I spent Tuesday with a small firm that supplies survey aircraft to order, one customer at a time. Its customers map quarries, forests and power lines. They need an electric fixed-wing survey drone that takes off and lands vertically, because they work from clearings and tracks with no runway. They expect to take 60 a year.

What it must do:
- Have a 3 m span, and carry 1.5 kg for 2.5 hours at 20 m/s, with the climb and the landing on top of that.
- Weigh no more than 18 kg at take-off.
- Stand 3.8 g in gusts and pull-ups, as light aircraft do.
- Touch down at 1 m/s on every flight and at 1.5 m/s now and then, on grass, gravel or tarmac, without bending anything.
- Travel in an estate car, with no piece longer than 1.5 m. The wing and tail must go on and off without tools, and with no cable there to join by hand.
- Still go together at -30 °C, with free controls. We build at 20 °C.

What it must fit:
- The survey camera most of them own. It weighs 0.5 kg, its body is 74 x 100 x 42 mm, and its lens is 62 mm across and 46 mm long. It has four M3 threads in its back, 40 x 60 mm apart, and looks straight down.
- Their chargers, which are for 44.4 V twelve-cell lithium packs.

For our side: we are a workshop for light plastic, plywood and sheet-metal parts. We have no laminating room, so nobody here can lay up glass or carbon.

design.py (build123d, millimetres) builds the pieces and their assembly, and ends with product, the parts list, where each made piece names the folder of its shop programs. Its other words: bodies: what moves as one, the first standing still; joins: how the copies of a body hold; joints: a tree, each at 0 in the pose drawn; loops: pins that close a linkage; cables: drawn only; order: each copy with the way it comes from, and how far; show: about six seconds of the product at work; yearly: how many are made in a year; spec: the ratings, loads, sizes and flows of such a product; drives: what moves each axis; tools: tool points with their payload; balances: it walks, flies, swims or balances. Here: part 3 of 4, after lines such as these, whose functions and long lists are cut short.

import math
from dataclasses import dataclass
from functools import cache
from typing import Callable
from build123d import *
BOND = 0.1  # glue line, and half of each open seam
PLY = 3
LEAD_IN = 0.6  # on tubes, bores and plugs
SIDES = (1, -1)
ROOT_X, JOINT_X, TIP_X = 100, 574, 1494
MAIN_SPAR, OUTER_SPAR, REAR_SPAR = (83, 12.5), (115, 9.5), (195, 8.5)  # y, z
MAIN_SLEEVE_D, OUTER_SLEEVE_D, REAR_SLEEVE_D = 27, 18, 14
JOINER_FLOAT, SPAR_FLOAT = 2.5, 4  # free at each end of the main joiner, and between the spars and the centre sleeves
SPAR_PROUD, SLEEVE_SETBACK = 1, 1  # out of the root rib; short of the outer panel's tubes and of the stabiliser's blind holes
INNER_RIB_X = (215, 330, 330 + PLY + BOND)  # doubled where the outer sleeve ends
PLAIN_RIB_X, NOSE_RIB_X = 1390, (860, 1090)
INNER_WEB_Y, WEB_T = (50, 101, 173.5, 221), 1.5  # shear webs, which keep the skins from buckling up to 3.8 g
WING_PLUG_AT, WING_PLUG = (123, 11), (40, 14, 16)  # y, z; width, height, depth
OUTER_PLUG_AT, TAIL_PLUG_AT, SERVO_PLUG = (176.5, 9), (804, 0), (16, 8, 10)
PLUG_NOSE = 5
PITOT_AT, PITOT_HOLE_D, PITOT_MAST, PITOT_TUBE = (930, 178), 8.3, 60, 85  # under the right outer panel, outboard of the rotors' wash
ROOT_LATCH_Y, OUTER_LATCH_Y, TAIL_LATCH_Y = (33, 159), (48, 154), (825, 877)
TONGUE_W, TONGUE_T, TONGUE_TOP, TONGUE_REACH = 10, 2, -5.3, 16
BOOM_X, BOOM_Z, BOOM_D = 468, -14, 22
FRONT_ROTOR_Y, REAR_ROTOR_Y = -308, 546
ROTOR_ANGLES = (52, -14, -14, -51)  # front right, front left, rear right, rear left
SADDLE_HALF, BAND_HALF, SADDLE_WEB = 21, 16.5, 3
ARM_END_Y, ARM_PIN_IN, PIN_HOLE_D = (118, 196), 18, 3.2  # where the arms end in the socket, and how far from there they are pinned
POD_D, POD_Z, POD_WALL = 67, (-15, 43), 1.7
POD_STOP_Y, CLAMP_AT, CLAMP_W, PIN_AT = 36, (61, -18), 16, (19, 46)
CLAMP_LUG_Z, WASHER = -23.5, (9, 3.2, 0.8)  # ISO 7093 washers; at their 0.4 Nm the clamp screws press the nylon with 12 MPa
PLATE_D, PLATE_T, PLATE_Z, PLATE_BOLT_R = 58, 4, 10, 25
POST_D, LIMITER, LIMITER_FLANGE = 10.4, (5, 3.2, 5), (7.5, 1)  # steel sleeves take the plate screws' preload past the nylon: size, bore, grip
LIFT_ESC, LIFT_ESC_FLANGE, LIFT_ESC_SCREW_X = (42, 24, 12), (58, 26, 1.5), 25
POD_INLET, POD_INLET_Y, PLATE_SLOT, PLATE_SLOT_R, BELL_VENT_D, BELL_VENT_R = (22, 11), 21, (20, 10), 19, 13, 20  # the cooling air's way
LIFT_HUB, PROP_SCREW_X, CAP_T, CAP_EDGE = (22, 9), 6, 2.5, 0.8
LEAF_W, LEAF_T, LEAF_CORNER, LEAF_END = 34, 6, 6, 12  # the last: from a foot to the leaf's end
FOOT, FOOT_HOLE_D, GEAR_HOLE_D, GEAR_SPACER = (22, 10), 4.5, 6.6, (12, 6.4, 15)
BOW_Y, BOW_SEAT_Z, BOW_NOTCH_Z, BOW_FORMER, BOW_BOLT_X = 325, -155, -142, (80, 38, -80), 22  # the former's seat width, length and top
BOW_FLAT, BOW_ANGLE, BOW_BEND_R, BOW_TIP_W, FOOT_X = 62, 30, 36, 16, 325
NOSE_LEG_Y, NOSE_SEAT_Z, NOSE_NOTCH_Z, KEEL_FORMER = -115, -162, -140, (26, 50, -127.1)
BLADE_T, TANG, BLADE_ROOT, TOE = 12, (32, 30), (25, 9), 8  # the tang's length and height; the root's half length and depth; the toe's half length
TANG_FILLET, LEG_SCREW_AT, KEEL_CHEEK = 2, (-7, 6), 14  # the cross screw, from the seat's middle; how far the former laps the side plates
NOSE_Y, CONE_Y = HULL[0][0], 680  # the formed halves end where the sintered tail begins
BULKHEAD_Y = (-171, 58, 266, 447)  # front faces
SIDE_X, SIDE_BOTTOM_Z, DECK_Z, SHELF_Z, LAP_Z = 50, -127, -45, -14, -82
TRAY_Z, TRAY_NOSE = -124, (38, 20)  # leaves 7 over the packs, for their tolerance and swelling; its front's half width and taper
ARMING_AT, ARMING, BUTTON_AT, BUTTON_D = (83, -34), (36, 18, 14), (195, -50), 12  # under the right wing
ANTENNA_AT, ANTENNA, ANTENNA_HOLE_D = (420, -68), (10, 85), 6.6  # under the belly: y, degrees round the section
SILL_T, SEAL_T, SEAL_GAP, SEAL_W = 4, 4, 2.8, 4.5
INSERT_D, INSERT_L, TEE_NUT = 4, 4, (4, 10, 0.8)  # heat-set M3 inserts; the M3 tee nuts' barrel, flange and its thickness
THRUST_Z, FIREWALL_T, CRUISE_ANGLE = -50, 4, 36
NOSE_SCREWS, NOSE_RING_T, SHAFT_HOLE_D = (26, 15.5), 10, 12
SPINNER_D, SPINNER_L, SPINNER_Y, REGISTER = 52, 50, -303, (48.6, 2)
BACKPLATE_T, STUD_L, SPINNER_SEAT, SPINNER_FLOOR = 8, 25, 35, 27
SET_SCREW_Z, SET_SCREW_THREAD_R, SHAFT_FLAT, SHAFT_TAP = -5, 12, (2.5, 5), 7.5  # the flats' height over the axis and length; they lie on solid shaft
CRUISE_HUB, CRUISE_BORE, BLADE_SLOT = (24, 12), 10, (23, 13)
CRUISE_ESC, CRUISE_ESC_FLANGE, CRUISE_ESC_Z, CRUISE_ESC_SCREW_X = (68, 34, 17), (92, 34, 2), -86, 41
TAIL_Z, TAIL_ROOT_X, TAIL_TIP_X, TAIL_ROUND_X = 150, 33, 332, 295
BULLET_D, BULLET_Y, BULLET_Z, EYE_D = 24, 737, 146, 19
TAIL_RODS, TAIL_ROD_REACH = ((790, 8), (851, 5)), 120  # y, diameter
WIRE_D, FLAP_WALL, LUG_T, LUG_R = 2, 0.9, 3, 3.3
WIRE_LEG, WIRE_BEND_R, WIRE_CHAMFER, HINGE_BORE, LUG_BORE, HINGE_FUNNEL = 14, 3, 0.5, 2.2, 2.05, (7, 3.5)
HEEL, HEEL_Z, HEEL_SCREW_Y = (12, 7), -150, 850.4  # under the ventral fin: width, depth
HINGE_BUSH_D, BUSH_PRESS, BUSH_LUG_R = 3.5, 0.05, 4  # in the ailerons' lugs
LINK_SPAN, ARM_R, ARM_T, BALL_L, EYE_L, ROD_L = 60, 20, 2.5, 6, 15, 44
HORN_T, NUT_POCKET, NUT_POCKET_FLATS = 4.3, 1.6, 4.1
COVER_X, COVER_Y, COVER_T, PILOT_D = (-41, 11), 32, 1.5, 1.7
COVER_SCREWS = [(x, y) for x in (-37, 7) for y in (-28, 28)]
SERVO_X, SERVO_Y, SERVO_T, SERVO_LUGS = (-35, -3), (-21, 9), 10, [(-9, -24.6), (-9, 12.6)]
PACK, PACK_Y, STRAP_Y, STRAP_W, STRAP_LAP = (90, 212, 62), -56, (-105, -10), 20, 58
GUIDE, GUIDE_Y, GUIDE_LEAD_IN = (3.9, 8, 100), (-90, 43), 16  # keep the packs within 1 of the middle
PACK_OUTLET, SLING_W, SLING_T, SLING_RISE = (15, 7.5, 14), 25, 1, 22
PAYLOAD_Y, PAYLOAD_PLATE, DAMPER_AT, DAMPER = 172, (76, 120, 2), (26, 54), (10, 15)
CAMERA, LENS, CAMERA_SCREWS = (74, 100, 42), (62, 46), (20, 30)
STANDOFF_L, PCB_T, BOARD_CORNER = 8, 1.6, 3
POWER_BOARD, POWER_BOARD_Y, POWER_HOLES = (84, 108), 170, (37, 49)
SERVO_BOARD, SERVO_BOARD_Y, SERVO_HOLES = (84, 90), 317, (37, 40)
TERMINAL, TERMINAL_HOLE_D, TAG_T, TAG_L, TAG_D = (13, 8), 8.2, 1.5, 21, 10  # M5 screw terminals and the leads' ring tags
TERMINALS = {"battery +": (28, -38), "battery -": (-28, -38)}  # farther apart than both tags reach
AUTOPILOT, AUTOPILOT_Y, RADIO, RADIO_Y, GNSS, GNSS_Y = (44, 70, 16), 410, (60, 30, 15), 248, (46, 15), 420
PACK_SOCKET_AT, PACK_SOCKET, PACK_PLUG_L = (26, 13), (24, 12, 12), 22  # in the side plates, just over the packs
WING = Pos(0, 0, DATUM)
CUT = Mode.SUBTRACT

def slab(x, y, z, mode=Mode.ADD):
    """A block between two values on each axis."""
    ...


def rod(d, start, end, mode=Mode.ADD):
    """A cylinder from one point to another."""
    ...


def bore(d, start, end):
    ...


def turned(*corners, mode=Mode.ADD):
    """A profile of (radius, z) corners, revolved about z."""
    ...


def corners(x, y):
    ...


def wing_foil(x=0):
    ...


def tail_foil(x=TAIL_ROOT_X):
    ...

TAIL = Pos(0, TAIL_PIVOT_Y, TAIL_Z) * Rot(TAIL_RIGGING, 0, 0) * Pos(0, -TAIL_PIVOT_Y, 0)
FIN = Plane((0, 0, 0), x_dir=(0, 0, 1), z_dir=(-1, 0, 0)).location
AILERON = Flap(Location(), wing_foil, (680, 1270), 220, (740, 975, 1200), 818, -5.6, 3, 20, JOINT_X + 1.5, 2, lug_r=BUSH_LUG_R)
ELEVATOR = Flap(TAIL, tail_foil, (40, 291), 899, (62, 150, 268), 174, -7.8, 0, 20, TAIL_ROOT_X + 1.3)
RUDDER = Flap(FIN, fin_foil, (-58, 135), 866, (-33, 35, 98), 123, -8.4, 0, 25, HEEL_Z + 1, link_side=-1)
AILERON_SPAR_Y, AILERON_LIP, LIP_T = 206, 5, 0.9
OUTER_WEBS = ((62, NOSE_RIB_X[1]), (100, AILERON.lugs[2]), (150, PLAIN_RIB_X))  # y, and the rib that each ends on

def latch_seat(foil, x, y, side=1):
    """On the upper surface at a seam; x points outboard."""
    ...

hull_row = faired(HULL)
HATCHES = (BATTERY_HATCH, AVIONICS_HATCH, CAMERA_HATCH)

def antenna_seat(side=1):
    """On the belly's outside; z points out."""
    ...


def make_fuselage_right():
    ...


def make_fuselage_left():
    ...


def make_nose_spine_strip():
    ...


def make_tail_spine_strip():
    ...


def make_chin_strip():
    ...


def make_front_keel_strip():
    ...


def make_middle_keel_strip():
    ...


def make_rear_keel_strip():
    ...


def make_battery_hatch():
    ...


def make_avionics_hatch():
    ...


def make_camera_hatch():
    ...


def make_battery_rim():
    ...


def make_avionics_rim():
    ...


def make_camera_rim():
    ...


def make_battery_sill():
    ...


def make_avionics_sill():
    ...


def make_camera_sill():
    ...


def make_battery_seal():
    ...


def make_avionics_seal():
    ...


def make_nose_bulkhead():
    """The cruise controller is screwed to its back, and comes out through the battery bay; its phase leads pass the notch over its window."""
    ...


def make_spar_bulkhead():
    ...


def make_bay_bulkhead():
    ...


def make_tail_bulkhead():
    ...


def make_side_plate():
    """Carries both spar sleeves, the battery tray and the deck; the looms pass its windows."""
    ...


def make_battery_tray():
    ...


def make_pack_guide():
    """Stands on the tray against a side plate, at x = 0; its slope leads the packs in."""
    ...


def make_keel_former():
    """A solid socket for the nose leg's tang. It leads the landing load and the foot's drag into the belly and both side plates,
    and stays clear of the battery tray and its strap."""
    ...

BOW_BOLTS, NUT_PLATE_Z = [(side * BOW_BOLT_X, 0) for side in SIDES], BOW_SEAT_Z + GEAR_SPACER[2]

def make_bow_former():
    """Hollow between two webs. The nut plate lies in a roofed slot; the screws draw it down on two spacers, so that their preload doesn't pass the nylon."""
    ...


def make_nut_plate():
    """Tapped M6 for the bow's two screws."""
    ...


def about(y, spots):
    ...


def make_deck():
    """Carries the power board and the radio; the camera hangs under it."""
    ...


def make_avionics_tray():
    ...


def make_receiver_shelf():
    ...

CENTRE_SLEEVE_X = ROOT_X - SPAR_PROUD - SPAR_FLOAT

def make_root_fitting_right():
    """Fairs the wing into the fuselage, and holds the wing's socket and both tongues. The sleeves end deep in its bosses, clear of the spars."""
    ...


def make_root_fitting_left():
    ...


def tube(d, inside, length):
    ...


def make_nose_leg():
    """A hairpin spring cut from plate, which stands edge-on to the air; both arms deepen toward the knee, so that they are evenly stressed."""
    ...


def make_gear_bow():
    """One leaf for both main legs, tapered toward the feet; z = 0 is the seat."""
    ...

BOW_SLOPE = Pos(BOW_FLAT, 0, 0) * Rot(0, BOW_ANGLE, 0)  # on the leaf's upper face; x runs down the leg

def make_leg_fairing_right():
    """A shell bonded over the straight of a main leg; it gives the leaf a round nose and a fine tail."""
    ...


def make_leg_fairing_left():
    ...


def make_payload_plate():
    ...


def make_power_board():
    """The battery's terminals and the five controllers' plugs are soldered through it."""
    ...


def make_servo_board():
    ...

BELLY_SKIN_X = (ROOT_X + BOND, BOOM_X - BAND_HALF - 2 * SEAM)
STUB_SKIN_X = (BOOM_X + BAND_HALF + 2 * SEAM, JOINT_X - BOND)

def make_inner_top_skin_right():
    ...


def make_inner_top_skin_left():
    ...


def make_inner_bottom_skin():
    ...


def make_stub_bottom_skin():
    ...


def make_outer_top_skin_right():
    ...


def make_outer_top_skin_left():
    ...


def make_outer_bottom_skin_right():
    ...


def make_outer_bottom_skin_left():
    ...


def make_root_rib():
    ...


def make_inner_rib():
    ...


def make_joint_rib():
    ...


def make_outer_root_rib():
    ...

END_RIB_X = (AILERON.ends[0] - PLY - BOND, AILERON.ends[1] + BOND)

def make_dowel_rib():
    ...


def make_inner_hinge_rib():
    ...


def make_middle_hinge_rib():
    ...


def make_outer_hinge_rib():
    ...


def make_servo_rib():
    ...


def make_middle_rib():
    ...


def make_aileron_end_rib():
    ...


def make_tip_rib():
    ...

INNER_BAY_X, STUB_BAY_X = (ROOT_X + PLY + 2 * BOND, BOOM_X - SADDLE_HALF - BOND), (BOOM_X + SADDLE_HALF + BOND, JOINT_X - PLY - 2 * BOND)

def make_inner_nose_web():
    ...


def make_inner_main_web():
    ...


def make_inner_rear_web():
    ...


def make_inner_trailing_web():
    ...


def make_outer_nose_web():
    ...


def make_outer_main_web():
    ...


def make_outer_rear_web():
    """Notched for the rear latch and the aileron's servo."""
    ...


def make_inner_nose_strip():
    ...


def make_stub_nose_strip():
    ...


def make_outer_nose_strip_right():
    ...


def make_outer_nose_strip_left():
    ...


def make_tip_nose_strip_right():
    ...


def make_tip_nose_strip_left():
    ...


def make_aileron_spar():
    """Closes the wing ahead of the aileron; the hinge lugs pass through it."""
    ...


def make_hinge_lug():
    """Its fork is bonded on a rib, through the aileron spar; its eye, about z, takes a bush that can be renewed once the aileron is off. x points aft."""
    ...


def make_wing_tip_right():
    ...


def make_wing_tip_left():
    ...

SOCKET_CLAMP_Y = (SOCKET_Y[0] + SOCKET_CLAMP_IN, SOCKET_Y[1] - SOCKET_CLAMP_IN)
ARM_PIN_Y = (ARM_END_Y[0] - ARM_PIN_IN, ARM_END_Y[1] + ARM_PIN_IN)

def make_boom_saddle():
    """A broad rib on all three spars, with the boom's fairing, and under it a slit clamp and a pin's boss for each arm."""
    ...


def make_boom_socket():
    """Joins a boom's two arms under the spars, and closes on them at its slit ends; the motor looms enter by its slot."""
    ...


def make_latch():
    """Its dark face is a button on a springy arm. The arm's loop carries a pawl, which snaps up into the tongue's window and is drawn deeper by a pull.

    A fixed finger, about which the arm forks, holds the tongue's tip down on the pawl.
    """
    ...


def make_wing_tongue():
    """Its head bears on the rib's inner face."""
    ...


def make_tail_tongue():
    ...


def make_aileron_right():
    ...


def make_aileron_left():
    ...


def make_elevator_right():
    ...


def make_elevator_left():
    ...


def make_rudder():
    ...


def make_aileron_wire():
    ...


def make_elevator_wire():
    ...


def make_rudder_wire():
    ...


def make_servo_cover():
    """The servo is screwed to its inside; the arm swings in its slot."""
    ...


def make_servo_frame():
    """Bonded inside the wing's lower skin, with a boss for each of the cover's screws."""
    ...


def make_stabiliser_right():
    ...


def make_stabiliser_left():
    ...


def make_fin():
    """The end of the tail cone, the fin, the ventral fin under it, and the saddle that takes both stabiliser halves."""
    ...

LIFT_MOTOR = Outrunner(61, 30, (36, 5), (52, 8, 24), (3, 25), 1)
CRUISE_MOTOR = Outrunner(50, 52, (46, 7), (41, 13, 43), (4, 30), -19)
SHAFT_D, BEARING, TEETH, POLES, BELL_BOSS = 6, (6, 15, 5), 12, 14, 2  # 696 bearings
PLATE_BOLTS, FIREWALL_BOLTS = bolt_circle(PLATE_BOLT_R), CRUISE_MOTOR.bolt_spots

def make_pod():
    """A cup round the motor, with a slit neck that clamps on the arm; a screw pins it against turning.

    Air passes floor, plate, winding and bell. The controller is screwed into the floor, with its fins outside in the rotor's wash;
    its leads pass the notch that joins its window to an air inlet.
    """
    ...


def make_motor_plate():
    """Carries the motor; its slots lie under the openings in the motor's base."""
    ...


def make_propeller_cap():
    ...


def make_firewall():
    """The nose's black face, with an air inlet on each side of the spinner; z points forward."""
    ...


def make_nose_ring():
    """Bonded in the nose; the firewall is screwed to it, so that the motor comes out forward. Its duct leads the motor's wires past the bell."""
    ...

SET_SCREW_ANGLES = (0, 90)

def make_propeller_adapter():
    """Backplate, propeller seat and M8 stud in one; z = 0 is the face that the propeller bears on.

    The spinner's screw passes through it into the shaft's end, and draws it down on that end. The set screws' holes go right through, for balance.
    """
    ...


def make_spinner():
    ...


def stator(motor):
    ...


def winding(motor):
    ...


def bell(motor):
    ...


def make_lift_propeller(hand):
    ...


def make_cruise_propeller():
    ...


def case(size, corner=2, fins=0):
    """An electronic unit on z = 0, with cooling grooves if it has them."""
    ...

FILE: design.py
def make_lift_controller():
    """z = 0 is the face of its flange that lies on the pod; the fins point down."""
    length, width, thick = LIFT_ESC_FLANGE
    with BuildPart() as controller:
        add(case(LIFT_ESC, 3))
        with BuildSketch():
            RectangleRounded(length, width, 12)
            with Locations([(side * LIFT_ESC_SCREW_X, 0) for side in SIDES]):
                Circle(1.25, mode=CUT)
        extrude(amount=-thick)
        with Locations((0, 0, -thick - 2.5)), GridLocations(4, 0, 10, 1):
            Box(1.2, LIFT_ESC[1] - 2, 5)
    return controller.part


def make_cruise_controller():
    """z = 0 is the face of its flange that lies on the bulkhead."""
    with BuildPart() as controller:
        add(case(CRUISE_ESC, 3, 9))
        add(Pos(0, 0, -CRUISE_ESC_FLANGE[2]) * case(CRUISE_ESC_FLANGE, 3))
        with Locations([Pos(side * CRUISE_ESC_SCREW_X, 0, -CRUISE_ESC_FLANGE[2]) * Rot(180, 0, 0) for side in SIDES]):
            CounterSinkHole(1.7, 3.36, counter_sink_angle=90)
    return controller.part


def make_tee_nut():
    barrel, flange, thick = TEE_NUT
    with BuildPart() as tee:
        turned((1.5, -PLY), (barrel / 2 + 0.02, -PLY), (barrel / 2 + 0.02, 0), (flange / 2, 0), (flange / 2, thick), (1.5, thick))
    return tee.part


def make_limiter():
    """A flanged steel sleeve, bonded in its post; z = 0 is the end that bears on the motor plate."""
    (d, inside, grip), (flange, thick) = LIMITER, LIMITER_FLANGE
    with BuildPart() as limiter:
        turned((inside / 2, 0), (d / 2 - 0.2, 0), (d / 2, -0.5), (d / 2, -grip), (flange / 2, -grip), (flange / 2, -grip - thick), (inside / 2, -grip - thick))
    return limiter.part


def make_servo():
    z = SERVO_T / 2
    with BuildPart() as servo:
        slab(SERVO_X, SERVO_Y, (0, SERVO_T))
        for x, y in SERVO_LUGS:
            slab((x - 4, x + 4), (y - 3.6, y + 3.6), (z, z + 2))
            bore(2.4, (x, y, z), (x, y, z + 2))
        bore(5.05, (SERVO_X[1], 0, z), (SERVO_X[1] - 5, 0, z))
    return servo.part


def make_servo_arm():
    z = SERVO_T / 2
    with BuildPart() as arm:
        with BuildSketch(Plane.YZ):
            with Locations((0, z - ARM_R / 2)):
                SlotCenterToCenter(ARM_R, 5.5, rotation=90)
            with Locations((0, z - ARM_R)):
                Circle(1, mode=CUT)
        extrude(amount=ARM_T / 2, both=True)
        rod(7, (SERVO_X[1] + 0.2, 0, z), (ARM_T / 2, 0, z))
        rod(5, (SERVO_X[1] - 4.9, 0, z), (0, 0, z))
    return arm.part


def make_link_ball():
    with BuildPart() as ball:
        Sphere(2.4)
        Cylinder(1.6, BALL_L)
        Cylinder(1.02, BALL_L, mode=CUT)
    return ball.part


def make_link_eye():
    with BuildPart() as eye:
        Cylinder(3.5, 2.6)
        rod(4, (4.5, 0, 0), (EYE_L, 0, 0))
        slab((2.5, 5), (-1.5, 1.5), (-1.1, 1.1))
        Sphere(2.43, mode=CUT)
        bore(2, (6.5, 0, 0), (EYE_L, 0, 0))
    return eye.part


def plug(size, male):
    """One half of a panel connector; z = 0 is the seam, and the nose's two slanted sides key it."""
    width, height, depth = size
    w, h = width / 2 - 1.2 + (0 if male else BOND), height / 2 - 1 + (0 if male else BOND)
    with BuildPart() as half:
        slab((-width / 2, width / 2), (-height / 2, height / 2), (BOND, depth) if male else (-BOND, -depth))
        with BuildSketch(Plane.XY.offset(BOND)):
            Polygon((-w + 1.5, -h), (w - 1.5, -h), (w, h), (-w, h), align=None)
        extrude(amount=-PLUG_NOSE - (0 if male else 0.5), mode=Mode.ADD if male else CUT)
        if male:
            chamfer(half.edges().group_by(Axis.Z)[0], LEAD_IN)
    return half.part


def make_camera():
    """z = 0 is its mounting face; it looks along +z."""
    with BuildPart() as camera:
        add(case(CAMERA, 4))
        top = CAMERA[2] + LENS[1]
        turned((0, CAMERA[2]), (LENS[0] / 2, CAMERA[2]), (LENS[0] / 2, top), (24, top), (20, top - 4), (0, top - 2))
        for x, y in corners(*CAMERA_SCREWS):
            bore(3, (x, y, 0), (x, y, 6))
    return camera.part


def make_pilot_camera():
    with BuildPart() as camera:
        Sphere(EYE_D / 2)
        rod(EYE_D, (0, 0, 0), (0, 0, 20))
    return camera.part


def make_pitot():
    """A mast with the pressure sensor in its head; z = 0 is the wing's lower surface."""
    with BuildPart() as pitot:
        rod(8, (0, 0, 6), (0, 0, -PITOT_MAST))
        rod(16, (0, 0, -0.3), (0, 0, -2.5))
        rod(11, (0, 14, -PITOT_MAST), (0, -22, -PITOT_MAST))
        rod(4, (0, -22, -PITOT_MAST), (0, -PITOT_TUBE, -PITOT_MAST))
        bore(1.5, (0, -PITOT_TUBE, -PITOT_MAST), (0, -30, -PITOT_MAST))
    return pitot.part


def make_antenna():
    """z = 0 is the skin's outside."""
    d, length = ANTENNA
    with BuildPart() as antenna:
        turned((0, -8), (ANTENNA_HOLE_D / 2 - BOND, -8), (ANTENNA_HOLE_D / 2 - BOND, BOND), (d / 2 + 1, BOND), (d / 2 + 1, 14), (d / 2, 16),
               (d / 2 - 1.5, length - 1), (d / 2 - 2.5, length), (0, length))
    return antenna.part

def power_socket(size, flange):
    """z = 0 is the panel's face; the flange lies on it, or behind the panel."""
    width, height, depth = size
    with BuildPart() as socket:
        add(Pos(0, 0, -depth) * case(size, 3))
        add(Pos(0, 0, flange) * case((width + 8, height + (0 if flange else 8), 2), 4))
        slab((3 - width / 2, width / 2 - 3), (2 - height / 2, height / 2 - 2), (-9, 2), CUT)
    return socket.part


def power_plug(size, length, seat=0):
    """Its spring contacts grip in the socket, on whose face at seat it stops."""
    width, height, _ = size
    with BuildPart() as key:
        slab((2.98 - width / 2, width / 2 - 2.98), (1.98 - height / 2, height / 2 - 1.98), (-8.5, seat))
        chamfer(key.edges().group_by(Axis.Z)[0], LEAD_IN)
        add(Pos(0, 0, seat) * case((width, height, length), 3))
    return key.part


def make_arming_socket():
    return power_socket(ARMING, 0)


def make_arming_plug():
    with BuildPart() as key:
        add(power_plug(ARMING, 16, 2))
        bore(6, (0, -ARMING[1], 12), (0, ARMING[1], 12))
    return key.part


def make_battery_socket():
    return power_socket(PACK_SOCKET, -PLY - 2 - BOND)


def make_battery_plug():
    return power_plug(PACK_SOCKET, PACK_PLUG_L)


def make_battery_pack():
    """Its leads leave upward from a block on its back; the sling lies in a groove under it."""
    wide, long, high = PACK_OUTLET
    with BuildPart() as pack:
        add(case(PACK, 4))
        slab((-wide, 0), (PACK[1] / 2, PACK[1] / 2 + long), (4, 4 + high))
        slab((-PACK[0], PACK[0]), (-SLING_W / 2 - 1, SLING_W / 2 + 1), (0, SLING_T), CUT)
    return pack.part


def make_battery_sling():
    """Binds both packs, and stands up as a handle by which they are lifted as one."""
    half, top = PACK[0] / 2, 2 * PACK[2]
    with BuildSketch(Plane.XZ) as inside:
        Polygon((-half, SLING_T), (half, SLING_T), (half, top), (half - 18, top + SLING_RISE), (18 - half, top + SLING_RISE), (-half, top), align=None)
        fillet(inside.vertices().group_by(Axis.Y)[-1], 20)
    with BuildPart() as sling:
        extrude(offset(inside.sketch, SLING_T, mode=Mode.PRIVATE), amount=SLING_W / 2, both=True)
        extrude(inside.sketch, amount=SLING_W / 2, both=True, mode=CUT)
    return sling.part


def make_terminal():
    """Its base is soldered on the board, and its spigot in a plated hole."""
    with BuildPart() as terminal:
        add(case((TERMINAL[0], *TERMINAL), 1))
        rod(TERMINAL_HOLE_D - 2 * BOND, (0, 0, 0), (0, 0, -PCB_T))
        bore(5, (0, 0, -PCB_T), (0, 0, TERMINAL[1]))
    return terminal.part


def make_battery_tag():
    """Crimped on its lead, which leaves along x."""
    with BuildPart() as tag:
        with BuildSketch():
            with Locations((4, 0)):
                SlotCenterToCenter(8, 10)
            Circle(2.65, mode=CUT)
        extrude(amount=TAG_T)
        rod(TAG_D, (10, 0, TAG_D / 2), (TAG_L, 0, TAG_D / 2))
    return tag.part


def make_safety_button():
    with BuildPart() as button:
        turned((0, -14), (BUTTON_D / 2, -14), (BUTTON_D / 2, 0), (7.5, 0), (7.5, 1.5), (4.5, 1.5), (4.5, 4), (0, 4))
    return button.part


def make_strap():
    with BuildPart() as strap:
        with BuildSketch(Plane.XZ):
            with Locations((0, PACK[2] - PLY / 2)):
                RectangleRounded(PACK[0] + 2, 2 * PACK[2] + PLY + 2, 1.2)
                Rectangle(PACK[0], 2 * PACK[2] + PLY, mode=CUT)
            with Locations((0, 2 * PACK[2] + 1)):  # where its hooks close on its loops
                Rectangle(STRAP_LAP, 2, align=(Align.CENTER, Align.MIN))
        extrude(amount=STRAP_W / 2, both=True)
    return strap.part


def make_damper():
    d, height = DAMPER
    with BuildPart() as damper:
        turned((0, 6), (1.5, 6), (1.5, 0), (d / 2, 0), (d / 2, 3), (d / 2 - 1, height / 2), (d / 2, height - 3), (d / 2, height), (1.5, height),
               (1.5, height - 6), (0, height - 6))
    return damper.part


def make_grommet():
    """Lines a motor plate's slot; z = 0 is the plate's underside."""
    with BuildPart() as grommet:
        for grow, height, mode in ((0.1, PLATE_T - BOND, Mode.ADD), (1.8, -1, Mode.ADD), (-1.6, PLATE_T, CUT), (-1.6, -1, CUT)):
            with BuildSketch():
                SlotOverall(PLATE_SLOT[0] + grow, PLATE_SLOT[1] + grow)
            extrude(amount=height, mode=mode)
    return grommet.part


def make_foot():
    d, height = FOOT
    with BuildPart() as foot:
        turned((0, 0), (d / 2 - 2, 0), (d / 2, 2), (d / 2, height), (2, height), (2, height - 6), (0, height - 6))
    return foot.part


def make_insert():
    with BuildPart() as insert:
        turned((1.5, 0), (INSERT_D / 2, 0), (INSERT_D / 2, -INSERT_L), (1.5, -INSERT_L))
    return insert.part


def make_pushrod():
    with BuildPart() as pushrod:
        rod(2, (0, 0, 0), (0, 0, -ROD_L))
    return pushrod.part


def nut(d, flats, height, collar=0):
    with BuildPart() as piece:
        with BuildSketch():
            RegularPolygon(flats / 2, 6, major_radius=False)
        extrude(amount=height)
        if collar:
            rod(flats - 0.4, (0, 0, height), (0, 0, height + collar))
        bore(d, (0, 0, 0), (0, 0, height + collar))
    return piece.part


def screw(kind, d, length):
    """A standard screw with its drive recess; the shank points to -z."""
    r = d / 2
    head = {"ISO4762": [(r, 0), (0.92 * d, 0), (0.92 * d, d), (0, d)],
            "ISO7380": [(r, 0), (0.95 * d, 0), (0.95 * d, 0.1 * d), (0.75 * d, 0.36 * d), (0.42 * d, 0.55 * d), (0, 0.55 * d)],
            "ISO10642": [(r, -0.62 * d), (1.12 * d, 0), (0, 0)],
            "ISO4026": [(r, 0), (0, 0)],
            "TAPPING": [(r, 0), (0.95 * d, 0), (0.95 * d, 0.48 * d), (0.64 * d, 0.82 * d), (0, 0.82 * d)]}[kind]
    point = (0.1 * d, 0.8 * d) if kind == "TAPPING" else (0.38 * d, 0.12 * d)
    with BuildPart() as piece:
        turned((0, -length), (point[0], -length), (r, point[1] - length), *head)
        with BuildSketch(Plane.XY.offset(head[-1][1])):
            RegularPolygon(0.3 * d, 6, major_radius=False)
        extrude(amount=-0.42 * d, mode=CUT)
    return piece.part


# Where the copies stand; pairs are right, then left

def facing(origin, z, x=None):
    return WING * Plane(origin, x_dir=x, z_dir=z).location


def across(x, length, at=(0, 0)):
    """Something that lies along the span from x outward."""
    return [facing((start, *at), (1, 0, 0), (0, 1, 0)) for start in (x, -x - length)]


def upright(y):
    return facing((0, y + PLY, 0), (0, -1, 0), (1, 0, 0))


def spanwise(y, thickness):
    """A flat web that stands on y, in the right wing and in the left."""
    return [facing((0, y + side * thickness / 2, 0), (0, -side, 0), (side, 0, 0)) for side in SIDES]


def both_wings(ends):
    """Something of one section between two stations, in the right wing and in the left."""
    return [WING, WING * Pos(-sum(ends), 0, 0)]


def on(places, *spots):
    return [place * (spot if isinstance(spot, Location) else Pos(*spot)) for place in places for spot in spots]


def point(place, x=0, y=0, z=0):
    return (place * Pos(x, y, z)).position


def way(place, x=0, y=0, z=0):
    return point(place, x, y, z) - point(place)


FLIP = Rot(180, 0, 0)
ROTOR_NAMES = ("front right rotor", "front left rotor", "rear right rotor", "rear left rotor")
PODS = [WING * Pos(side * BOOM_X, y, BOOM_Z) * Rot(0, 0, turn) for y, turn in ((FRONT_ROTOR_Y, 0), (REAR_ROTOR_Y, 180)) for side in SIDES]
LIFT_STATORS = on(PODS, (0, 0, PLATE_Z + PLATE_T))
LIFT_BELLS = [Pos(point(stand)) * Rot(0, 0, angle) for stand, angle in zip(LIFT_STATORS, ROTOR_ANGLES)]
LIFT_HUBS = on(LIFT_BELLS, (0, 0, LIFT_MOTOR.length + BELL_BOSS))
FIREWALL = facing((0, NOSE_Y, THRUST_Z), (0, -1, 0), (1, 0, 0))
CRUISE_STATOR = FIREWALL * FLIP
SPINNER = FIREWALL * Pos(0, 0, NOSE_Y - SPINNER_Y) * Rot(0, 0, CRUISE_ANGLE)
CRUISE_BELL = FIREWALL * Rot(0, 0, CRUISE_ANGLE) * FLIP
HATCH_PLACES = [WING * hatch.place for hatch in HATCHES]
HATCH_INSERTS = [place * Pos(0, y, 0) for place, hatch in zip(HATCH_PLACES, HATCHES) for y, _ in hatch.screws]
HATCH_SEATS = [place * Pos(0, y, seat) for place, hatch in zip(HATCH_PLACES, HATCHES) for y, seat in hatch.screws]
NOSE_INSERTS = on([FIREWALL], *((x, y, 0) for x, y in corners(*NOSE_SCREWS)))
PINS = on(PODS, Pos(*PIN_AT, 0) * Rot(0, 90, 0)) + [WING * Pos(side * BOOM_X, y, BOOM_Z - PIN_AT[0]) * FLIP for y in ARM_PIN_Y for side in SIDES]
CLAMPS = on(PODS, (0, *CLAMP_AT)) + [WING * Pos(side * BOOM_X, y, BOOM_Z + CLAMP_AT[1]) for y in SOCKET_CLAMP_Y for side in SIDES]
CLAMP_FACES = [on(CLAMPS, Pos(side * CLAMP_W / 2, 0, 0) * Rot(0, side * 90, 0)) for side in SIDES]
LIMITERS = on(PODS, *((x, y, PLATE_Z) for x, y in PLATE_BOLTS))
LIFT_ESCS = on(PODS, (0, 0, POD_Z[0]))
CRUISE_ESC_PLACE = facing((0, BULKHEAD_Y[0] + PLY, CRUISE_ESC_Z), (0, -1, 0), (1, 0, 0))
CRUISE_ESC_BOLTS = on([CRUISE_ESC_PLACE], *((side * CRUISE_ESC_SCREW_X, 0, 0) for side in SIDES))
SET_SCREWS = [SPINNER * Rot(0, 0, angle) * Pos(SHAFT_FLAT[0] + 6, 0, SET_SCREW_Z) * Rot(0, 90, 0) for angle in SET_SCREW_ANGLES]

FLAPS = {"right aileron": (AILERON, 1), "left aileron": (AILERON, -1), "right elevator": (ELEVATOR, 1), "left elevator": (ELEVATOR, -1), "rudder": (RUDDER, 1)}
PADS = [WING * flap.frame * flap.pad(side) for flap, side in FLAPS.values()]
BALL_X = (ARM_T + BALL_L) / 2


def on_flap(flap, side, p):
    return point(WING * flap.frame, side * p.X, p.Y, p.Z)


def link_ends(pad, flap, side):
    """The ball on the servo's arm and the ball on the horn, each with x along the rod."""
    offset = flap.link_side * BALL_X
    arm, horn = point(pad, offset, 0, SERVO_T / 2 - ARM_R), on_flap(flap, side, flap.horn_eye() + Vector(offset, 0, 0))
    return [Plane(a, x_dir=b - a, z_dir=way(pad, flap.link_side)).location for a, b in ((arm, horn), (horn, arm))]


def wire_place(flap, side):
    start, end = (on_flap(flap, side, flap.pivot(x)) for x in (flap.wire_from, flap.wire_to))
    return Plane(start, x_dir=way(WING * flap.frame, y=-1 if flap is RUDDER else 1), z_dir=end - start).location


LINKS = [link_ends(pad, *flap) for pad, flap in zip(PADS, FLAPS.values())]
ARM_BALLS, HORN_BALLS = zip(*LINKS)
RODS = [Plane((point(a) + point(b)) / 2, z_dir=way(a, 1)).location * Pos(0, 0, -ROD_L / 2) for a, b in LINKS]
WIRES = [wire_place(*flap) for flap in FLAPS.values()]
HINGE_LUGS = [Plane(on_flap(AILERON, side, AILERON.pivot(x + LUG_T / 2)), x_dir=(0, 1, 0), z_dir=(side, 0, 0)).location for side in SIDES for x in AILERON.lugs]
WING_LATCHES = [WING * latch_seat(wing_foil(), x, y, side) for x, places in ((ROOT_X, ROOT_LATCH_Y), (JOINT_X, OUTER_LATCH_Y))
                for side in SIDES for y in places]
LATCHES = WING_LATCHES + [WING * TAIL * latch_seat(tail_foil(), TAIL_ROOT_X, y, side) for side in SIDES for y in TAIL_LATCH_Y]
WING_PLUGS = [facing((side * ROOT_X, *WING_PLUG_AT), (side, 0, 0), (0, side, 0)) for side in SIDES]
SERVO_PLUGS = [WING * frame * Plane((side * x, *at), x_dir=(0, side, 0), z_dir=(side, 0, 0)).location
               for frame, x, at in ((Location(), JOINT_X, OUTER_PLUG_AT), (TAIL, TAIL_ROOT_X, TAIL_PLUG_AT)) for side in SIDES]
STANDOFFS = on([WING], *((x, y, DECK_Z) for x, y in about(POWER_BOARD_Y, POWER_HOLES) + about(SERVO_BOARD_Y, SERVO_HOLES)))
DAMPERS = on([WING], *((x, y, DECK_Z - PLY - DAMPER[1]) for x, y in about(PAYLOAD_Y, DAMPER_AT)))
CAMERA_PLACE = WING * Pos(0, PAYLOAD_Y, DECK_Z - PLY - DAMPER[1] - PAYLOAD_PLATE[2])
NOSE_SEAT, BOW_SEAT = WING * Pos(0, NOSE_LEG_Y, NOSE_SEAT_Z), WING * Pos(0, BOW_Y, BOW_SEAT_Z)
GEAR_BOLTS = on([BOW_SEAT], *BOW_BOLTS)
LEG_SCREW_ENDS = [NOSE_SEAT * Pos(side * KEEL_FORMER[0] / 2, *LEG_SCREW_AT) * Rot(0, side * 90, 0) for side in SIDES]
GUIDES = [WING * Pos(side * (SIDE_X - BOND), y, TRAY_Z + BOND) * Rot(0, 0, 90 - side * 90) for side in SIDES for y in GUIDE_Y]
FEET = [Pos(0, NOSE_LEG_Y, 0), *(Pos(side * FOOT_X, BOW_Y, 0) for side in SIDES)]
ANTENNAS = [WING * antenna_seat(side).location for side in SIDES]
PACK_SOCKETS = [facing((side * SIDE_X, *PACK_SOCKET_AT), (-side, 0, 0), (0, 1, 0)) for side in SIDES]
ARMING_PLACE = facing((hull_row(ARMING_AT[0] + ARMING[0] / 2 + 4)[0], *ARMING_AT), (1, 0, 0), (0, 1, 0))
BUTTON_PLACE = facing((hull_row(BUTTON_AT[0])[0] + 2 * BOND, *BUTTON_AT), (1, 0, 0), (0, 1, 0))
PITOT_FOIL = wing_foil(PITOT_AT[0])
PITOT_PLACE = WING * Pos(*PITOT_AT, PITOT_FOIL.height(PITOT_AT[1], -1)) * Rot(PITOT_FOIL.slope(PITOT_AT[1], -1), 0, 0)
SADDLE_GAP = SADDLE_WEB / 2 + 0.3
BOARD_Z = DECK_Z + STANDOFF_L
TERMINAL_TOPS = [WING * Pos(x, POWER_BOARD_Y + y, BOARD_Z + PCB_T + TERMINAL[1]) for x, y in TERMINALS.values()]
TAGS = on(TERMINAL_TOPS, Rot(0, 0, -90))

# Roll-wrapped carbon tube, sold cut to length and chamfered: size, bore, length
# The main and outer joiners are ground 0.1 under and enter first; the short rear joiner and the dowels, 0.2 under, enter last
SPAR_L = round(BOOM_X - SADDLE_GAP - ROOT_X + SPAR_PROUD)
SPAR_X = BOOM_X - SADDLE_GAP - SPAR_L
TUBES = {
    "Centre sleeve": (MAIN_SLEEVE_D, MAIN_SLEEVE_D - 2, 2 * CENTRE_SLEEVE_X),
    "Rear centre sleeve": (REAR_SLEEVE_D, REAR_SLEEVE_D - 2, 2 * CENTRE_SLEEVE_X),
    "Main spar": (MAIN_SLEEVE_D, MAIN_SLEEVE_D - 2, SPAR_L),
    "Rear spar": (REAR_SLEEVE_D, REAR_SLEEVE_D - 2, SPAR_L),
    "Outer sleeve": (OUTER_SLEEVE_D, OUTER_SLEEVE_D - 2, JOINT_X - SLEEVE_SETBACK - INNER_RIB_X[1] + 2),
    "Dowel sleeve": (REAR_SLEEVE_D, REAR_SLEEVE_D - 2, round(JOINT_X - SLEEVE_SETBACK - BOOM_X - SADDLE_GAP)),
    "Outer spar": (OUTER_SLEEVE_D, OUTER_SLEEVE_D - 2, AILERON.lugs[2] + 6 - JOINT_X),
    "Main joiner": (MAIN_SLEEVE_D - 2.1, 22, round(2 * (BOOM_X - JOINER_FLOAT) - SADDLE_WEB)),
    "Rear joiner": (REAR_SLEEVE_D - 2.2, 9, 2 * (ROOT_X + 60)),
    "Outer joiner": (OUTER_SLEEVE_D - 2.1, 12, 390),
    "Wing dowel": (REAR_SLEEVE_D - 2.2, 10, 140),
    "Front arm": (BOOM_D, BOOM_D - 2, ARM_END_Y[0] - FRONT_ROTOR_Y - POD_STOP_Y),
    "Rear arm": (BOOM_D, BOOM_D - 2, REAR_ROTOR_Y - POD_STOP_Y - ARM_END_Y[1]),
    "Front tail rod": (TAIL_RODS[0][1], TAIL_RODS[0][1] - 2, 2 * (TAIL_ROD_REACH - SLEEVE_SETBACK)),
    "Rear tail rod": (TAIL_RODS[1][1], TAIL_RODS[1][1] - 2, 2 * (TAIL_ROD_REACH - SLEEVE_SETBACK)),
}


def carbon_tube(name):
    """Sleeves and spars are chamfered inside, and what enters them outside."""
    with BuildPart() as stock:
        add(tube(*TUBES[name]))
        circles = stock.edges().filter_by(GeomType.CIRCLE).group_by(SortBy.RADIUS)
        chamfer(circles[0 if name.endswith(("sleeve", "spar")) else -1], LEAD_IN)
    return stock.part


def spanning(name, at, x=None, frame=Location()):
    """Copies of a carbon tube: one on each side from x outward, or one across the middle."""
    length = TUBES[name][2]
    middle = WING * frame * Plane((-length / 2, *at), x_dir=(0, 1, 0), z_dir=(1, 0, 0)).location
    return copies(carbon_tube(name), across(x, length, at) if x else [middle])


def boom_arm(name):
    """Bought with both pins' holes drilled in one jig, so that the rotor stands upright and an arm can be changed."""
    pod_pin, socket_pin = PIN_AT[1] - POD_STOP_Y, TUBES[name][2] - ARM_PIN_IN
    with BuildPart() as arm:
        add(carbon_tube(name))
        bore(PIN_HOLE_D, (0, 0, pod_pin), (BOOM_D, 0, pod_pin))
        bore(PIN_HOLE_D, (0, 0, socket_pin), (0, BOOM_D, socket_pin))
    return arm.part


def copies(piece, places):
    return [place * piece for place in places]


if __name__ == "__main__":
    m3x6, m3_countersunk, tapping = screw("ISO7380", 3, 6), screw("ISO10642", 3, 8), screw("TAPPING", 2.2, 6.5)
    outer_ring, inner_ring = tube(BEARING[1], 12, BEARING[2]), tube(11.9, BEARING[0], BEARING[2])
    washer, lock_nut = tube(*WASHER), nut(3, 5.5, 2.4, 1.6)
    assembly = Compound(children=[
        WING * make_fuselage_right(),  # Fuselage right-1
        WING * make_fuselage_left(),  # Fuselage left-1
        *copies(make_side_plate(), across(SIDE_X, PLY)),  # Side plate
        upright(BULKHEAD_Y[0]) * make_nose_bulkhead(),  # Nose bulkhead-1
        upright(BULKHEAD_Y[1]) * make_spar_bulkhead(),  # Spar bulkhead-1
        upright(BULKHEAD_Y[2]) * make_bay_bulkhead(),  # Bay bulkhead-1
        upright(BULKHEAD_Y[3]) * make_tail_bulkhead(),  # Tail bulkhead-1
        WING * make_keel_former(),  # Keel former-1
        WING * make_bow_former(),  # Bow former-1
        WING * make_nose_spine_strip(),  # Nose spine strip-1
        WING * make_tail_spine_strip(),  # Tail spine strip-1
        WING * make_chin_strip(),  # Chin strip-1
        WING * make_front_keel_strip(),  # Front keel strip-1
        WING * make_middle_keel_strip(),  # Middle keel strip-1
        WING * make_rear_keel_strip(),  # Rear keel strip-1
        WING * Pos(0, 0, TRAY_Z - PLY) * make_battery_tray(),  # Battery tray-1
        *copies(make_pack_guide(), GUIDES),  # Pack guide
        WING * Pos(0, 0, DECK_Z - PLY) * make_deck(),  # Deck-1
        WING * Pos(0, 0, DECK_Z - PLY) * make_avionics_tray(),  # Avionics tray-1
        WING * Pos(0, 0, SHELF_Z - PLY) * make_receiver_shelf(),  # Receiver shelf-1
        HATCH_PLACES[0] * make_battery_hatch(),  # Battery hatch-1
        HATCH_PLACES[0] * make_battery_rim(),  # Battery rim-1
        HATCH_PLACES[0] * make_battery_sill(),  # Battery sill-1
        HATCH_PLACES[0] * Pos(0, 0, -SEAL_GAP) * make_battery_seal(),  # Battery seal-1
        HATCH_PLACES[1] * make_avionics_hatch(),  # Avionics hatch-1
        HATCH_PLACES[1] * make_avionics_rim(),  # Avionics rim-1
        HATCH_PLACES[1] * make_avionics_sill(),  # Avionics sill-1
        HATCH_PLACES[1] * Pos(0, 0, -SEAL_GAP) * make_avionics_seal(),  # Avionics seal-1
        HATCH_PLACES[2] * make_camera_hatch(),  # Camera hatch-1
        HATCH_PLACES[2] * make_camera_rim(),  # Camera rim-1
        HATCH_PLACES[2] * make_camera_sill(),  # Camera sill-1
        *copies(make_insert(), NOSE_INSERTS + HATCH_INSERTS + PINS),  # Insert
        *copies(screw("ISO10642", 3, 16), HATCH_SEATS[:4]),  # Lid screw
        *copies(screw("ISO4762", 3, 8), HATCH_SEATS[4:]),  # Belly screw
        WING * make_root_fitting_right(),  # Root fitting right-1
        WING * make_root_fitting_left(),  # Root fitting left-1
        *spanning("Centre sleeve", MAIN_SPAR),  # Centre sleeve
        *spanning("Rear centre sleeve", REAR_SPAR),  # Rear centre sleeve
        *spanning("Main joiner", MAIN_SPAR),  # Main joiner
        *spanning("Rear joiner", REAR_SPAR),  # Rear joiner
        NOSE_SEAT * Plane.YZ.offset(-BLADE_T / 2).location * make_nose_leg(),  # Nose leg-1
        *copies(washer, LEG_SCREW_ENDS),  # Leg washer
        LEG_SCREW_ENDS[0] * Pos(0, 0, WASHER[2]) * screw("ISO4762", 3, 35),  # Leg screw-1
        LEG_SCREW_ENDS[1] * Pos(0, 0, WASHER[2]) * lock_nut,  # Leg nut-1
        BOW_SEAT * make_gear_bow(),  # Gear bow-1
        BOW_SEAT * BOW_SLOPE * make_leg_fairing_right(),  # Leg fairing right-1
        BOW_SEAT * Pos(-BOW_FLAT, 0, 0) * Rot(0, -BOW_ANGLE, 0) * make_leg_fairing_left(),  # Leg fairing left-1
        WING * Pos(0, BOW_Y, NUT_PLATE_Z) * make_nut_plate(),  # Nut plate-1
        *copies(tube(*GEAR_SPACER), GEAR_BOLTS),  # Gear spacer
        *copies(screw("ISO7380", 6, 30), on(GEAR_BOLTS, Pos(0, 0, -LEAF_T) * FLIP)),  # Gear screw
        *copies(make_foot(), FEET),  # Foot
        *copies(screw("ISO7380", 4, 10), on(FEET, (0, 0, FOOT[1] + LEAF_T))),  # Foot screw
        *copies(make_antenna(), ANTENNAS),  # Antenna

        WING * make_inner_top_skin_right(),  # Inner top skin right-1
        WING * make_inner_top_skin_left(),  # Inner top skin left-1
        *copies(make_inner_bottom_skin(), both_wings(BELLY_SKIN_X)),  # Inner bottom skin
        *copies(make_stub_bottom_skin(), both_wings(STUB_SKIN_X)),  # Stub bottom skin
        *copies(make_inner_nose_strip(), both_wings(INNER_BAY_X)),  # Inner nose strip
        *copies(make_stub_nose_strip(), both_wings(STUB_BAY_X)),  # Stub nose strip
        *copies(make_inner_nose_web(), spanwise(INNER_WEB_Y[0], WEB_T)),  # Inner nose web
        *copies(make_inner_main_web(), spanwise(INNER_WEB_Y[1], WEB_T)),  # Inner main web
        *copies(make_inner_rear_web(), spanwise(INNER_WEB_Y[2], WEB_T)),  # Inner rear web
        *copies(make_inner_trailing_web(), spanwise(INNER_WEB_Y[3], WEB_T)),  # Inner trailing web
        *copies(make_root_rib(), across(ROOT_X + BOND, PLY)),  # Root rib
        *copies(make_inner_rib(), [place for x in INNER_RIB_X for place in across(x, PLY)]),  # Inner rib
        *copies(make_joint_rib(), across(JOINT_X - BOND - PLY, PLY)),  # Joint rib
        *spanning("Main spar", MAIN_SPAR, SPAR_X),  # Main spar
        *spanning("Rear spar", REAR_SPAR, SPAR_X),  # Rear spar
        *spanning("Outer sleeve", OUTER_SPAR, INNER_RIB_X[1] - 2 - BOND),  # Outer sleeve
        *spanning("Dowel sleeve", REAR_SPAR, BOOM_X + SADDLE_GAP),  # Dowel sleeve
        *copies(make_boom_saddle(), [WING * Pos(side * BOOM_X, 0, 0) for side in SIDES]),  # Boom saddle
        *copies(make_boom_socket(), [WING * Pos(side * BOOM_X, 0, BOOM_Z) * Rot(0, 0, 90) for side in SIDES]),  # Boom socket
        *copies(boom_arm("Front arm"), on(PODS[:2], Pos(0, POD_STOP_Y, 0) * Rot(-90, 0, 0))),  # Front arm
        *copies(boom_arm("Rear arm"), on(PODS[2:], Pos(0, POD_STOP_Y, 0) * Rot(-90, 0, 0))),  # Rear arm

        WING * make_outer_top_skin_right(),  # Outer top skin right-1
        WING * make_outer_top_skin_left(),  # Outer top skin left-1
        WING * make_outer_bottom_skin_right(),  # Outer bottom skin right-1
        WING * make_outer_bottom_skin_left(),  # Outer bottom skin left-1
        *copies(make_outer_root_rib(), across(JOINT_X + BOND, PLY)),  # Outer root rib
        *copies(make_dowel_rib(), across(END_RIB_X[0], PLY)),  # Dowel rib
        *copies(make_inner_hinge_rib(), across(AILERON.lugs[0], PLY)),  # Inner hinge rib
        *copies(make_servo_rib(), across(NOSE_RIB_X[0], PLY)),  # Servo rib
        *copies(make_middle_hinge_rib(), across(AILERON.lugs[1], PLY)),  # Middle hinge rib
        *copies(make_middle_rib(), across(NOSE_RIB_X[1], PLY)),  # Middle rib
        *copies(make_outer_hinge_rib(), across(AILERON.lugs[2], PLY)),  # Outer hinge rib
        *copies(make_aileron_end_rib(), across(END_RIB_X[1], PLY)),  # Aileron end rib
        *copies(make_tip_rib(), across(PLAIN_RIB_X, PLY)),  # Tip rib
        *copies(make_aileron_spar(), spanwise(AILERON_SPAR_Y + PLY / 2, PLY)),  # Aileron spar
        *copies(make_hinge_lug(), HINGE_LUGS),  # Hinge lug
        *copies(tube(HINGE_BUSH_D + BUSH_PRESS, LUG_BORE, LUG_T), on(HINGE_LUGS, (0, 0, -LUG_T / 2))),  # Hinge bush
        *copies(make_outer_nose_web(), spanwise(OUTER_WEBS[0][0], WEB_T)),  # Outer nose web
        *copies(make_outer_main_web(), spanwise(OUTER_WEBS[1][0], WEB_T)),  # Outer main web
        *copies(make_outer_rear_web(), spanwise(OUTER_WEBS[2][0], WEB_T)),  # Outer rear web
        WING * make_outer_nose_strip_right(),  # Outer nose strip right-1
        WING * make_outer_nose_strip_left(),  # Outer nose strip left-1
        WING * make_tip_nose_strip_right(),  # Tip nose strip right-1
        WING * make_tip_nose_strip_left(),  # Tip nose strip left-1
        *spanning("Outer spar", OUTER_SPAR, JOINT_X + BOND),  # Outer spar
        *spanning("Outer joiner", OUTER_SPAR, INNER_RIB_X[1]),  # Outer joiner
        *spanning("Wing dowel", REAR_SPAR, END_RIB_X[0] + PLY - TUBES["Wing dowel"][2]),  # Wing dowel
        WING * make_wing_tip_right(),  # Wing tip right-1
        WING * make_wing_tip_left(),  # Wing tip left-1
        *copies(make_servo_frame(), PADS[:2]),  # Servo frame
        PITOT_PLACE * make_pitot(),  # Pitot-1

        WING * make_fin(),  # Fin-1
        WING * TAIL * make_stabiliser_right(),  # Stabiliser right-1
        WING * TAIL * make_stabiliser_left(),  # Stabiliser left-1
        *spanning("Front tail rod", (TAIL_RODS[0][0], 0), frame=TAIL),  # Front tail rod
        *spanning("Rear tail rod", (TAIL_RODS[1][0], 0), frame=TAIL),  # Rear tail rod
        facing((0, BULLET_Y, BULLET_Z), (0, 1, 0)) * make_pilot_camera(),  # Pilot camera-1

        *copies(make_latch(), LATCHES),  # Latch
        *copies(make_wing_tongue(), on(WING_LATCHES, (0, 0, TONGUE_TOP - TONGUE_T))),  # Wing tongue
        *copies(make_tail_tongue(), on(LATCHES[8:10], (-TAIL_ROOT_X, 0, TONGUE_TOP - TONGUE_T))),  # Tail tongue
        *copies(plug(WING_PLUG, True), WING_PLUGS),  # Wing plug
        *copies(plug(WING_PLUG, False), WING_PLUGS),  # Wing socket

        *copies(plug(SERVO_PLUG, True), SERVO_PLUGS),  # Servo plug
        *copies(plug(SERVO_PLUG, False), SERVO_PLUGS),  # Servo socket

        WING * make_aileron_right(),  # Aileron right-1
        WING * make_aileron_left(),  # Aileron left-1
        WING * TAIL * make_elevator_right(),  # Elevator right-1
        WING * TAIL * make_elevator_left(),  # Elevator left-1
        WING * FIN * make_rudder(),  # Rudder-1
        *copies(make_aileron_wire(), WIRES[:2]),  # Aileron wire
        *copies(make_elevator_wire(), WIRES[2:4]),  # Elevator wire
        WIRES[4] * make_rudder_wire(),  # Rudder wire-1
        WING * Pos(0, HEEL_SCREW_Y, HEEL_Z) * FLIP * screw("TAPPING", 2.9, 9.5),  # Heel screw-1
        *copies(make_servo_cover(), PADS),  # Servo cover
        *copies(make_servo(), PADS),  # Servo
        *copies(make_servo_arm(), PADS),  # Servo arm
        *copies(tapping, on(PADS, *((x, y, SERVO_T / 2 + 2) for x, y in SERVO_LUGS))),  # Servo screw
        *copies(tapping, on(PADS, *(Pos(x, y, -COVER_T) * FLIP for x, y in COVER_SCREWS))),  # Cover screw
        *copies(make_link_ball(), ARM_BALLS + HORN_BALLS),  # Link ball
        *copies(make_link_eye(), ARM_BALLS + HORN_BALLS),  # Link eye
        *copies(make_pushrod(), on(RODS, (0, 0, ROD_L))),  # Pushrod
        *copies(nut(2, 4, 1.6), on(ARM_BALLS + HORN_BALLS, Pos(EYE_L, 0, 0) * Rot(0, 90, 0))),  # Rod nut
        *copies(screw("ISO4762", 2, 8), on(ARM_BALLS, (0, 0, BALL_L / 2))),  # Arm screw
        *copies(screw("ISO4762", 2, 12), on(HORN_BALLS, (0, 0, BALL_L / 2))),  # Horn screw
        *copies(nut(2, 4, 1.6), on(HORN_BALLS, Pos(0, 0, -BALL_L / 2 - HORN_T) * FLIP)),  # Horn nut

        *copies(make_pod(), PODS),  # Pod
        *copies(washer, CLAMP_FACES[0] + CLAMP_FACES[1]),  # Clamp washer
        *copies(screw("ISO4762", 3, 25), on(CLAMP_FACES[0], (0, 0, WASHER[2]))),  # Clamp screw
        *copies(lock_nut, on(CLAMP_FACES[1], (0, 0, WASHER[2]))),  # Clamp nut
        *copies(screw("ISO7380", 3, 10), PINS),  # Pin screw
        *copies(make_motor_plate(), on(PODS, (0, 0, PLATE_Z))),  # Motor plate
        *copies(make_limiter(), LIMITERS),  # Limiter
        *copies(screw("ISO4762", 3, 10), on(LIMITERS, Pos(0, 0, -LIMITER[2] - LIMITER_FLANGE[1]) * FLIP)),  # Plate screw
        *copies(m3_countersunk, on(PODS, *(Pos(x, y, PLATE_Z) * FLIP for x, y in LIFT_MOTOR.bolt_spots))),  # Lift motor screw
        *copies(make_lift_controller(), LIFT_ESCS),  # Lift controller
        *copies(tapping, on(LIFT_ESCS, *(Pos(side * LIFT_ESC_SCREW_X, 0, -LIFT_ESC_FLANGE[2]) * FLIP for side in SIDES))),  # Lift controller screw
        *copies(make_grommet(), on(PODS, (0, -PLATE_SLOT_R, PLATE_Z))),  # Grommet
        *copies(stator(LIFT_MOTOR), LIFT_STATORS),  # Lift stator
        *copies(winding(LIFT_MOTOR), LIFT_STATORS),  # Lift winding
        *copies(outer_ring, on(LIFT_STATORS, *((0, 0, z) for z in LIFT_MOTOR.bearings))),  # Lift bearing outer ring
        *copies(inner_ring, on(LIFT_BELLS, *((0, 0, z) for z in LIFT_MOTOR.bearings))),  # Lift bearing inner ring
        *copies(bell(LIFT_MOTOR), LIFT_BELLS),  # Lift bell
        *copies(make_lift_propeller(1), LIFT_HUBS[::3]),  # Lift propeller CCW
        *copies(make_lift_propeller(-1), LIFT_HUBS[1:3]),  # Lift propeller CW
        *copies(make_propeller_cap(), on(LIFT_HUBS, (0, 0, LIFT_HUB[1]))),  # Propeller cap
        *copies(screw("ISO7380", 3, 16), on(LIFT_HUBS, *((side * PROP_SCREW_X, 0, LIFT_HUB[1] + CAP_T) for side in SIDES))),  # Propeller screw

        WING * make_nose_ring(),  # Nose ring-1
        FIREWALL * make_firewall(),  # Firewall-1
        *copies(m3_countersunk, on(NOSE_INSERTS, (0, 0, FIREWALL_T))),  # Firewall screw
        *copies(screw("ISO10642", 4, 10), on([FIREWALL], *((x, y, FIREWALL_T) for x, y in FIREWALL_BOLTS))),  # Cruise motor screw
        CRUISE_STATOR * stator(CRUISE_MOTOR),  # Cruise stator-1
        CRUISE_STATOR * winding(CRUISE_MOTOR),  # Cruise winding-1
        *copies(outer_ring, on([CRUISE_STATOR], *((0, 0, z) for z in CRUISE_MOTOR.bearings))),  # Cruise bearing outer ring
        *copies(inner_ring, on([CRUISE_BELL], *((0, 0, z) for z in CRUISE_MOTOR.bearings))),  # Cruise bearing inner ring
        CRUISE_BELL * bell(CRUISE_MOTOR),  # Cruise bell-1
        SPINNER * make_propeller_adapter(),  # Propeller adapter-1
        *copies(screw("ISO4026", 4, 6), SET_SCREWS),  # Set screw
        SPINNER * make_cruise_propeller(),  # Cruise propeller-1
        SPINNER * Pos(0, 0, CRUISE_HUB[1]) * tube(16, 8.4, 1.6),  # Propeller washer-1
        SPINNER * Pos(0, 0, CRUISE_HUB[1] + 1.6) * nut(8, 13, 6.8, 2.4),  # Propeller nut-1
        SPINNER * make_spinner(),  # Spinner-1
        SPINNER * Pos(0, 0, SPINNER_SEAT) * screw("ISO4762", 3, 35),  # Spinner screw-1
        CRUISE_ESC_PLACE * make_cruise_controller(),  # Cruise controller-1
        *copies(make_tee_nut(), on(CRUISE_ESC_BOLTS, (0, 0, PLY))),  # Tee nut
        *copies(m3_countersunk, on(CRUISE_ESC_BOLTS, Pos(0, 0, -CRUISE_ESC_FLANGE[2]) * FLIP)),  # Cruise controller screw

        *copies(make_battery_pack(), on([WING], *((0, PACK_Y, TRAY_Z + k * PACK[2]) for k in (0, 1)))),  # Battery pack
        *copies(make_strap(), on([WING], *((0, y, TRAY_Z) for y in STRAP_Y))),  # Battery strap
        WING * Pos(0, PACK_Y, TRAY_Z) * make_battery_sling(),  # Battery sling-1
        *copies(make_battery_socket(), PACK_SOCKETS),  # Battery socket
        *copies(make_battery_plug(), PACK_SOCKETS),  # Battery plug
        ARMING_PLACE * make_arming_socket(),  # Arming socket-1
        ARMING_PLACE * make_arming_plug(),  # Arming plug-1
        BUTTON_PLACE * make_safety_button(),  # Safety button-1
        WING * Pos(0, POWER_BOARD_Y, BOARD_Z) * make_power_board(),  # Power board-1
        *copies(make_terminal(), on(TERMINAL_TOPS, (0, 0, -TERMINAL[1]))),  # Terminal
        *copies(make_battery_tag(), TAGS),  # Battery tag
        *copies(screw("ISO7380", 5, 8), on(TAGS, (0, 0, TAG_T))),  # Terminal screw
        WING * Pos(0, SERVO_BOARD_Y, BOARD_Z) * make_servo_board(),  # Servo board-1
        *copies(nut(3, 5.5, STANDOFF_L), STANDOFFS),  # Standoff
        *copies(m3x6, on(STANDOFFS, Pos(0, 0, -PLY) * FLIP)),  # Standoff screw
        *copies(m3x6, on(STANDOFFS, (0, 0, STANDOFF_L + PCB_T))),  # Board screw
        WING * Pos(0, AUTOPILOT_Y, DECK_Z) * case(AUTOPILOT, 5),  # Autopilot-1
        WING * Pos(0, RADIO_Y, DECK_Z) * case(RADIO, 3, 9),  # Radio-1
        WING * Pos(0, GNSS_Y, SHELF_Z) * tube(GNSS[0], 0, GNSS[1]),  # Satellite receiver-1
        *copies(make_damper(), DAMPERS),  # Damper
        *copies(screw("ISO7380", 3, 8), on(DAMPERS, (0, 0, DAMPER[1] + PLY))),  # Damper screw
        *copies(m3x6, on(DAMPERS, Pos(0, 0, -PAYLOAD_PLATE[2]) * FLIP)),  # Payload screw
        CAMERA_PLACE * make_payload_plate(),  # Payload plate-1
        CAMERA_PLACE * FLIP * make_camera(),  # Survey camera-1
        *copies(m3x6, on([CAMERA_PLACE], *((x, y, PAYLOAD_PLATE[2]) for x, y in corners(*CAMERA_SCREWS)))),  # Camera screw
    ])


# The product

def n(name, *numbers):
    return [f"{name}-{k}" for k in numbers]


def first(name, count, start=1):
    return n(name, *range(start, start + count))


def nth(name, k, each):
    """The copies that belong to the k-th of several like units."""
    return first(name, each, k * each + 1)


def made(material, finish, *names):
    return {name: {"folder": name.lower().replace(" ", "_"), "material": material, "finish": finish} for name in names}


def handed(*names):
    return [f"{name} {hand}" for name in names for hand in HANDS]


def unit(name, finish, grams, material="PA6", **more):
    return {"bought": name, "finish": finish, "material": material, "grams": grams, **more}


def tapped(d, pitch, *holes):
    return [{"male": False, "d": d, "pitch": pitch, "from": list(start), "to": list(end)} for start, end in holes]


def carbon(d, inside, length):
    return unit(f"carbon fibre tube {round(d)} x {inside}, {length} long", "black plastic",
                round(1.55e-3 * math.pi / 4 * (d * d - inside * inside) * length, 1), "carbon fibre")


def motor_parts(prefix, name, motor, grams, **bell_threads):
    bolt = motor.bolts[0]
    holes = tapped(bolt, {3: 0.5, 4: 0.7}[bolt], *(((x, y, 0), (x, y, motor.base[1])) for x, y in motor.bolt_spots))
    return {f"{prefix} stator": unit(name, "dark grey paint", grams[0], "electrical steel M270-35A", threads=holes),
            f"{prefix} winding": unit(name, "copper", grams[1], "copper"),
            f"{prefix} bell": unit(name, DARK, grams[2], "aluminium 6061-T6", **bell_threads),
            f"{prefix} bearing outer ring": unit(name, "steel", 2.5, "bearing steel 100Cr6"),
            f"{prefix} bearing inner ring": unit(name, "steel", 1.5, "bearing steel 100Cr6")}


def standard(finish=None, **sizes):
    return {name.replace("_", " "): {"bought": size, **({"finish": finish} if finish else {})} for name, size in sizes.items()}


HANDS = ("right", "left")
WHITE, DARK = "#f2f2f2 plastic", "#2e2e30 plastic"
OUTER_RIBS = ("Dowel rib", "Inner hinge rib", "Servo rib", "Middle hinge rib", "Middle rib", "Outer hinge rib")
BULKHEADS = ("Nose bulkhead", "Spar bulkhead", "Bay bulkhead", "Tail bulkhead")
INNER_WEB_NAMES = ("Inner nose web", "Inner main web", "Inner rear web", "Inner trailing web")
OUTER_WEB_NAMES = ("Outer nose web", "Outer main web", "Outer rear web")
SEAM_STRIPS = ("Chin strip", "Front keel strip", "Middle keel strip", "Rear keel strip", "Nose spine strip", "Tail spine strip")
HATCH_NAMES = ("Battery", "Avionics", "Camera")
SURFACES = [*(f"{name}-1" for name in handed("Aileron", "Elevator")), "Rudder-1"]
WIRE_COPIES = [*n("Aileron wire", 1, 2), *n("Elevator wire", 1, 2), "Rudder wire-1"]
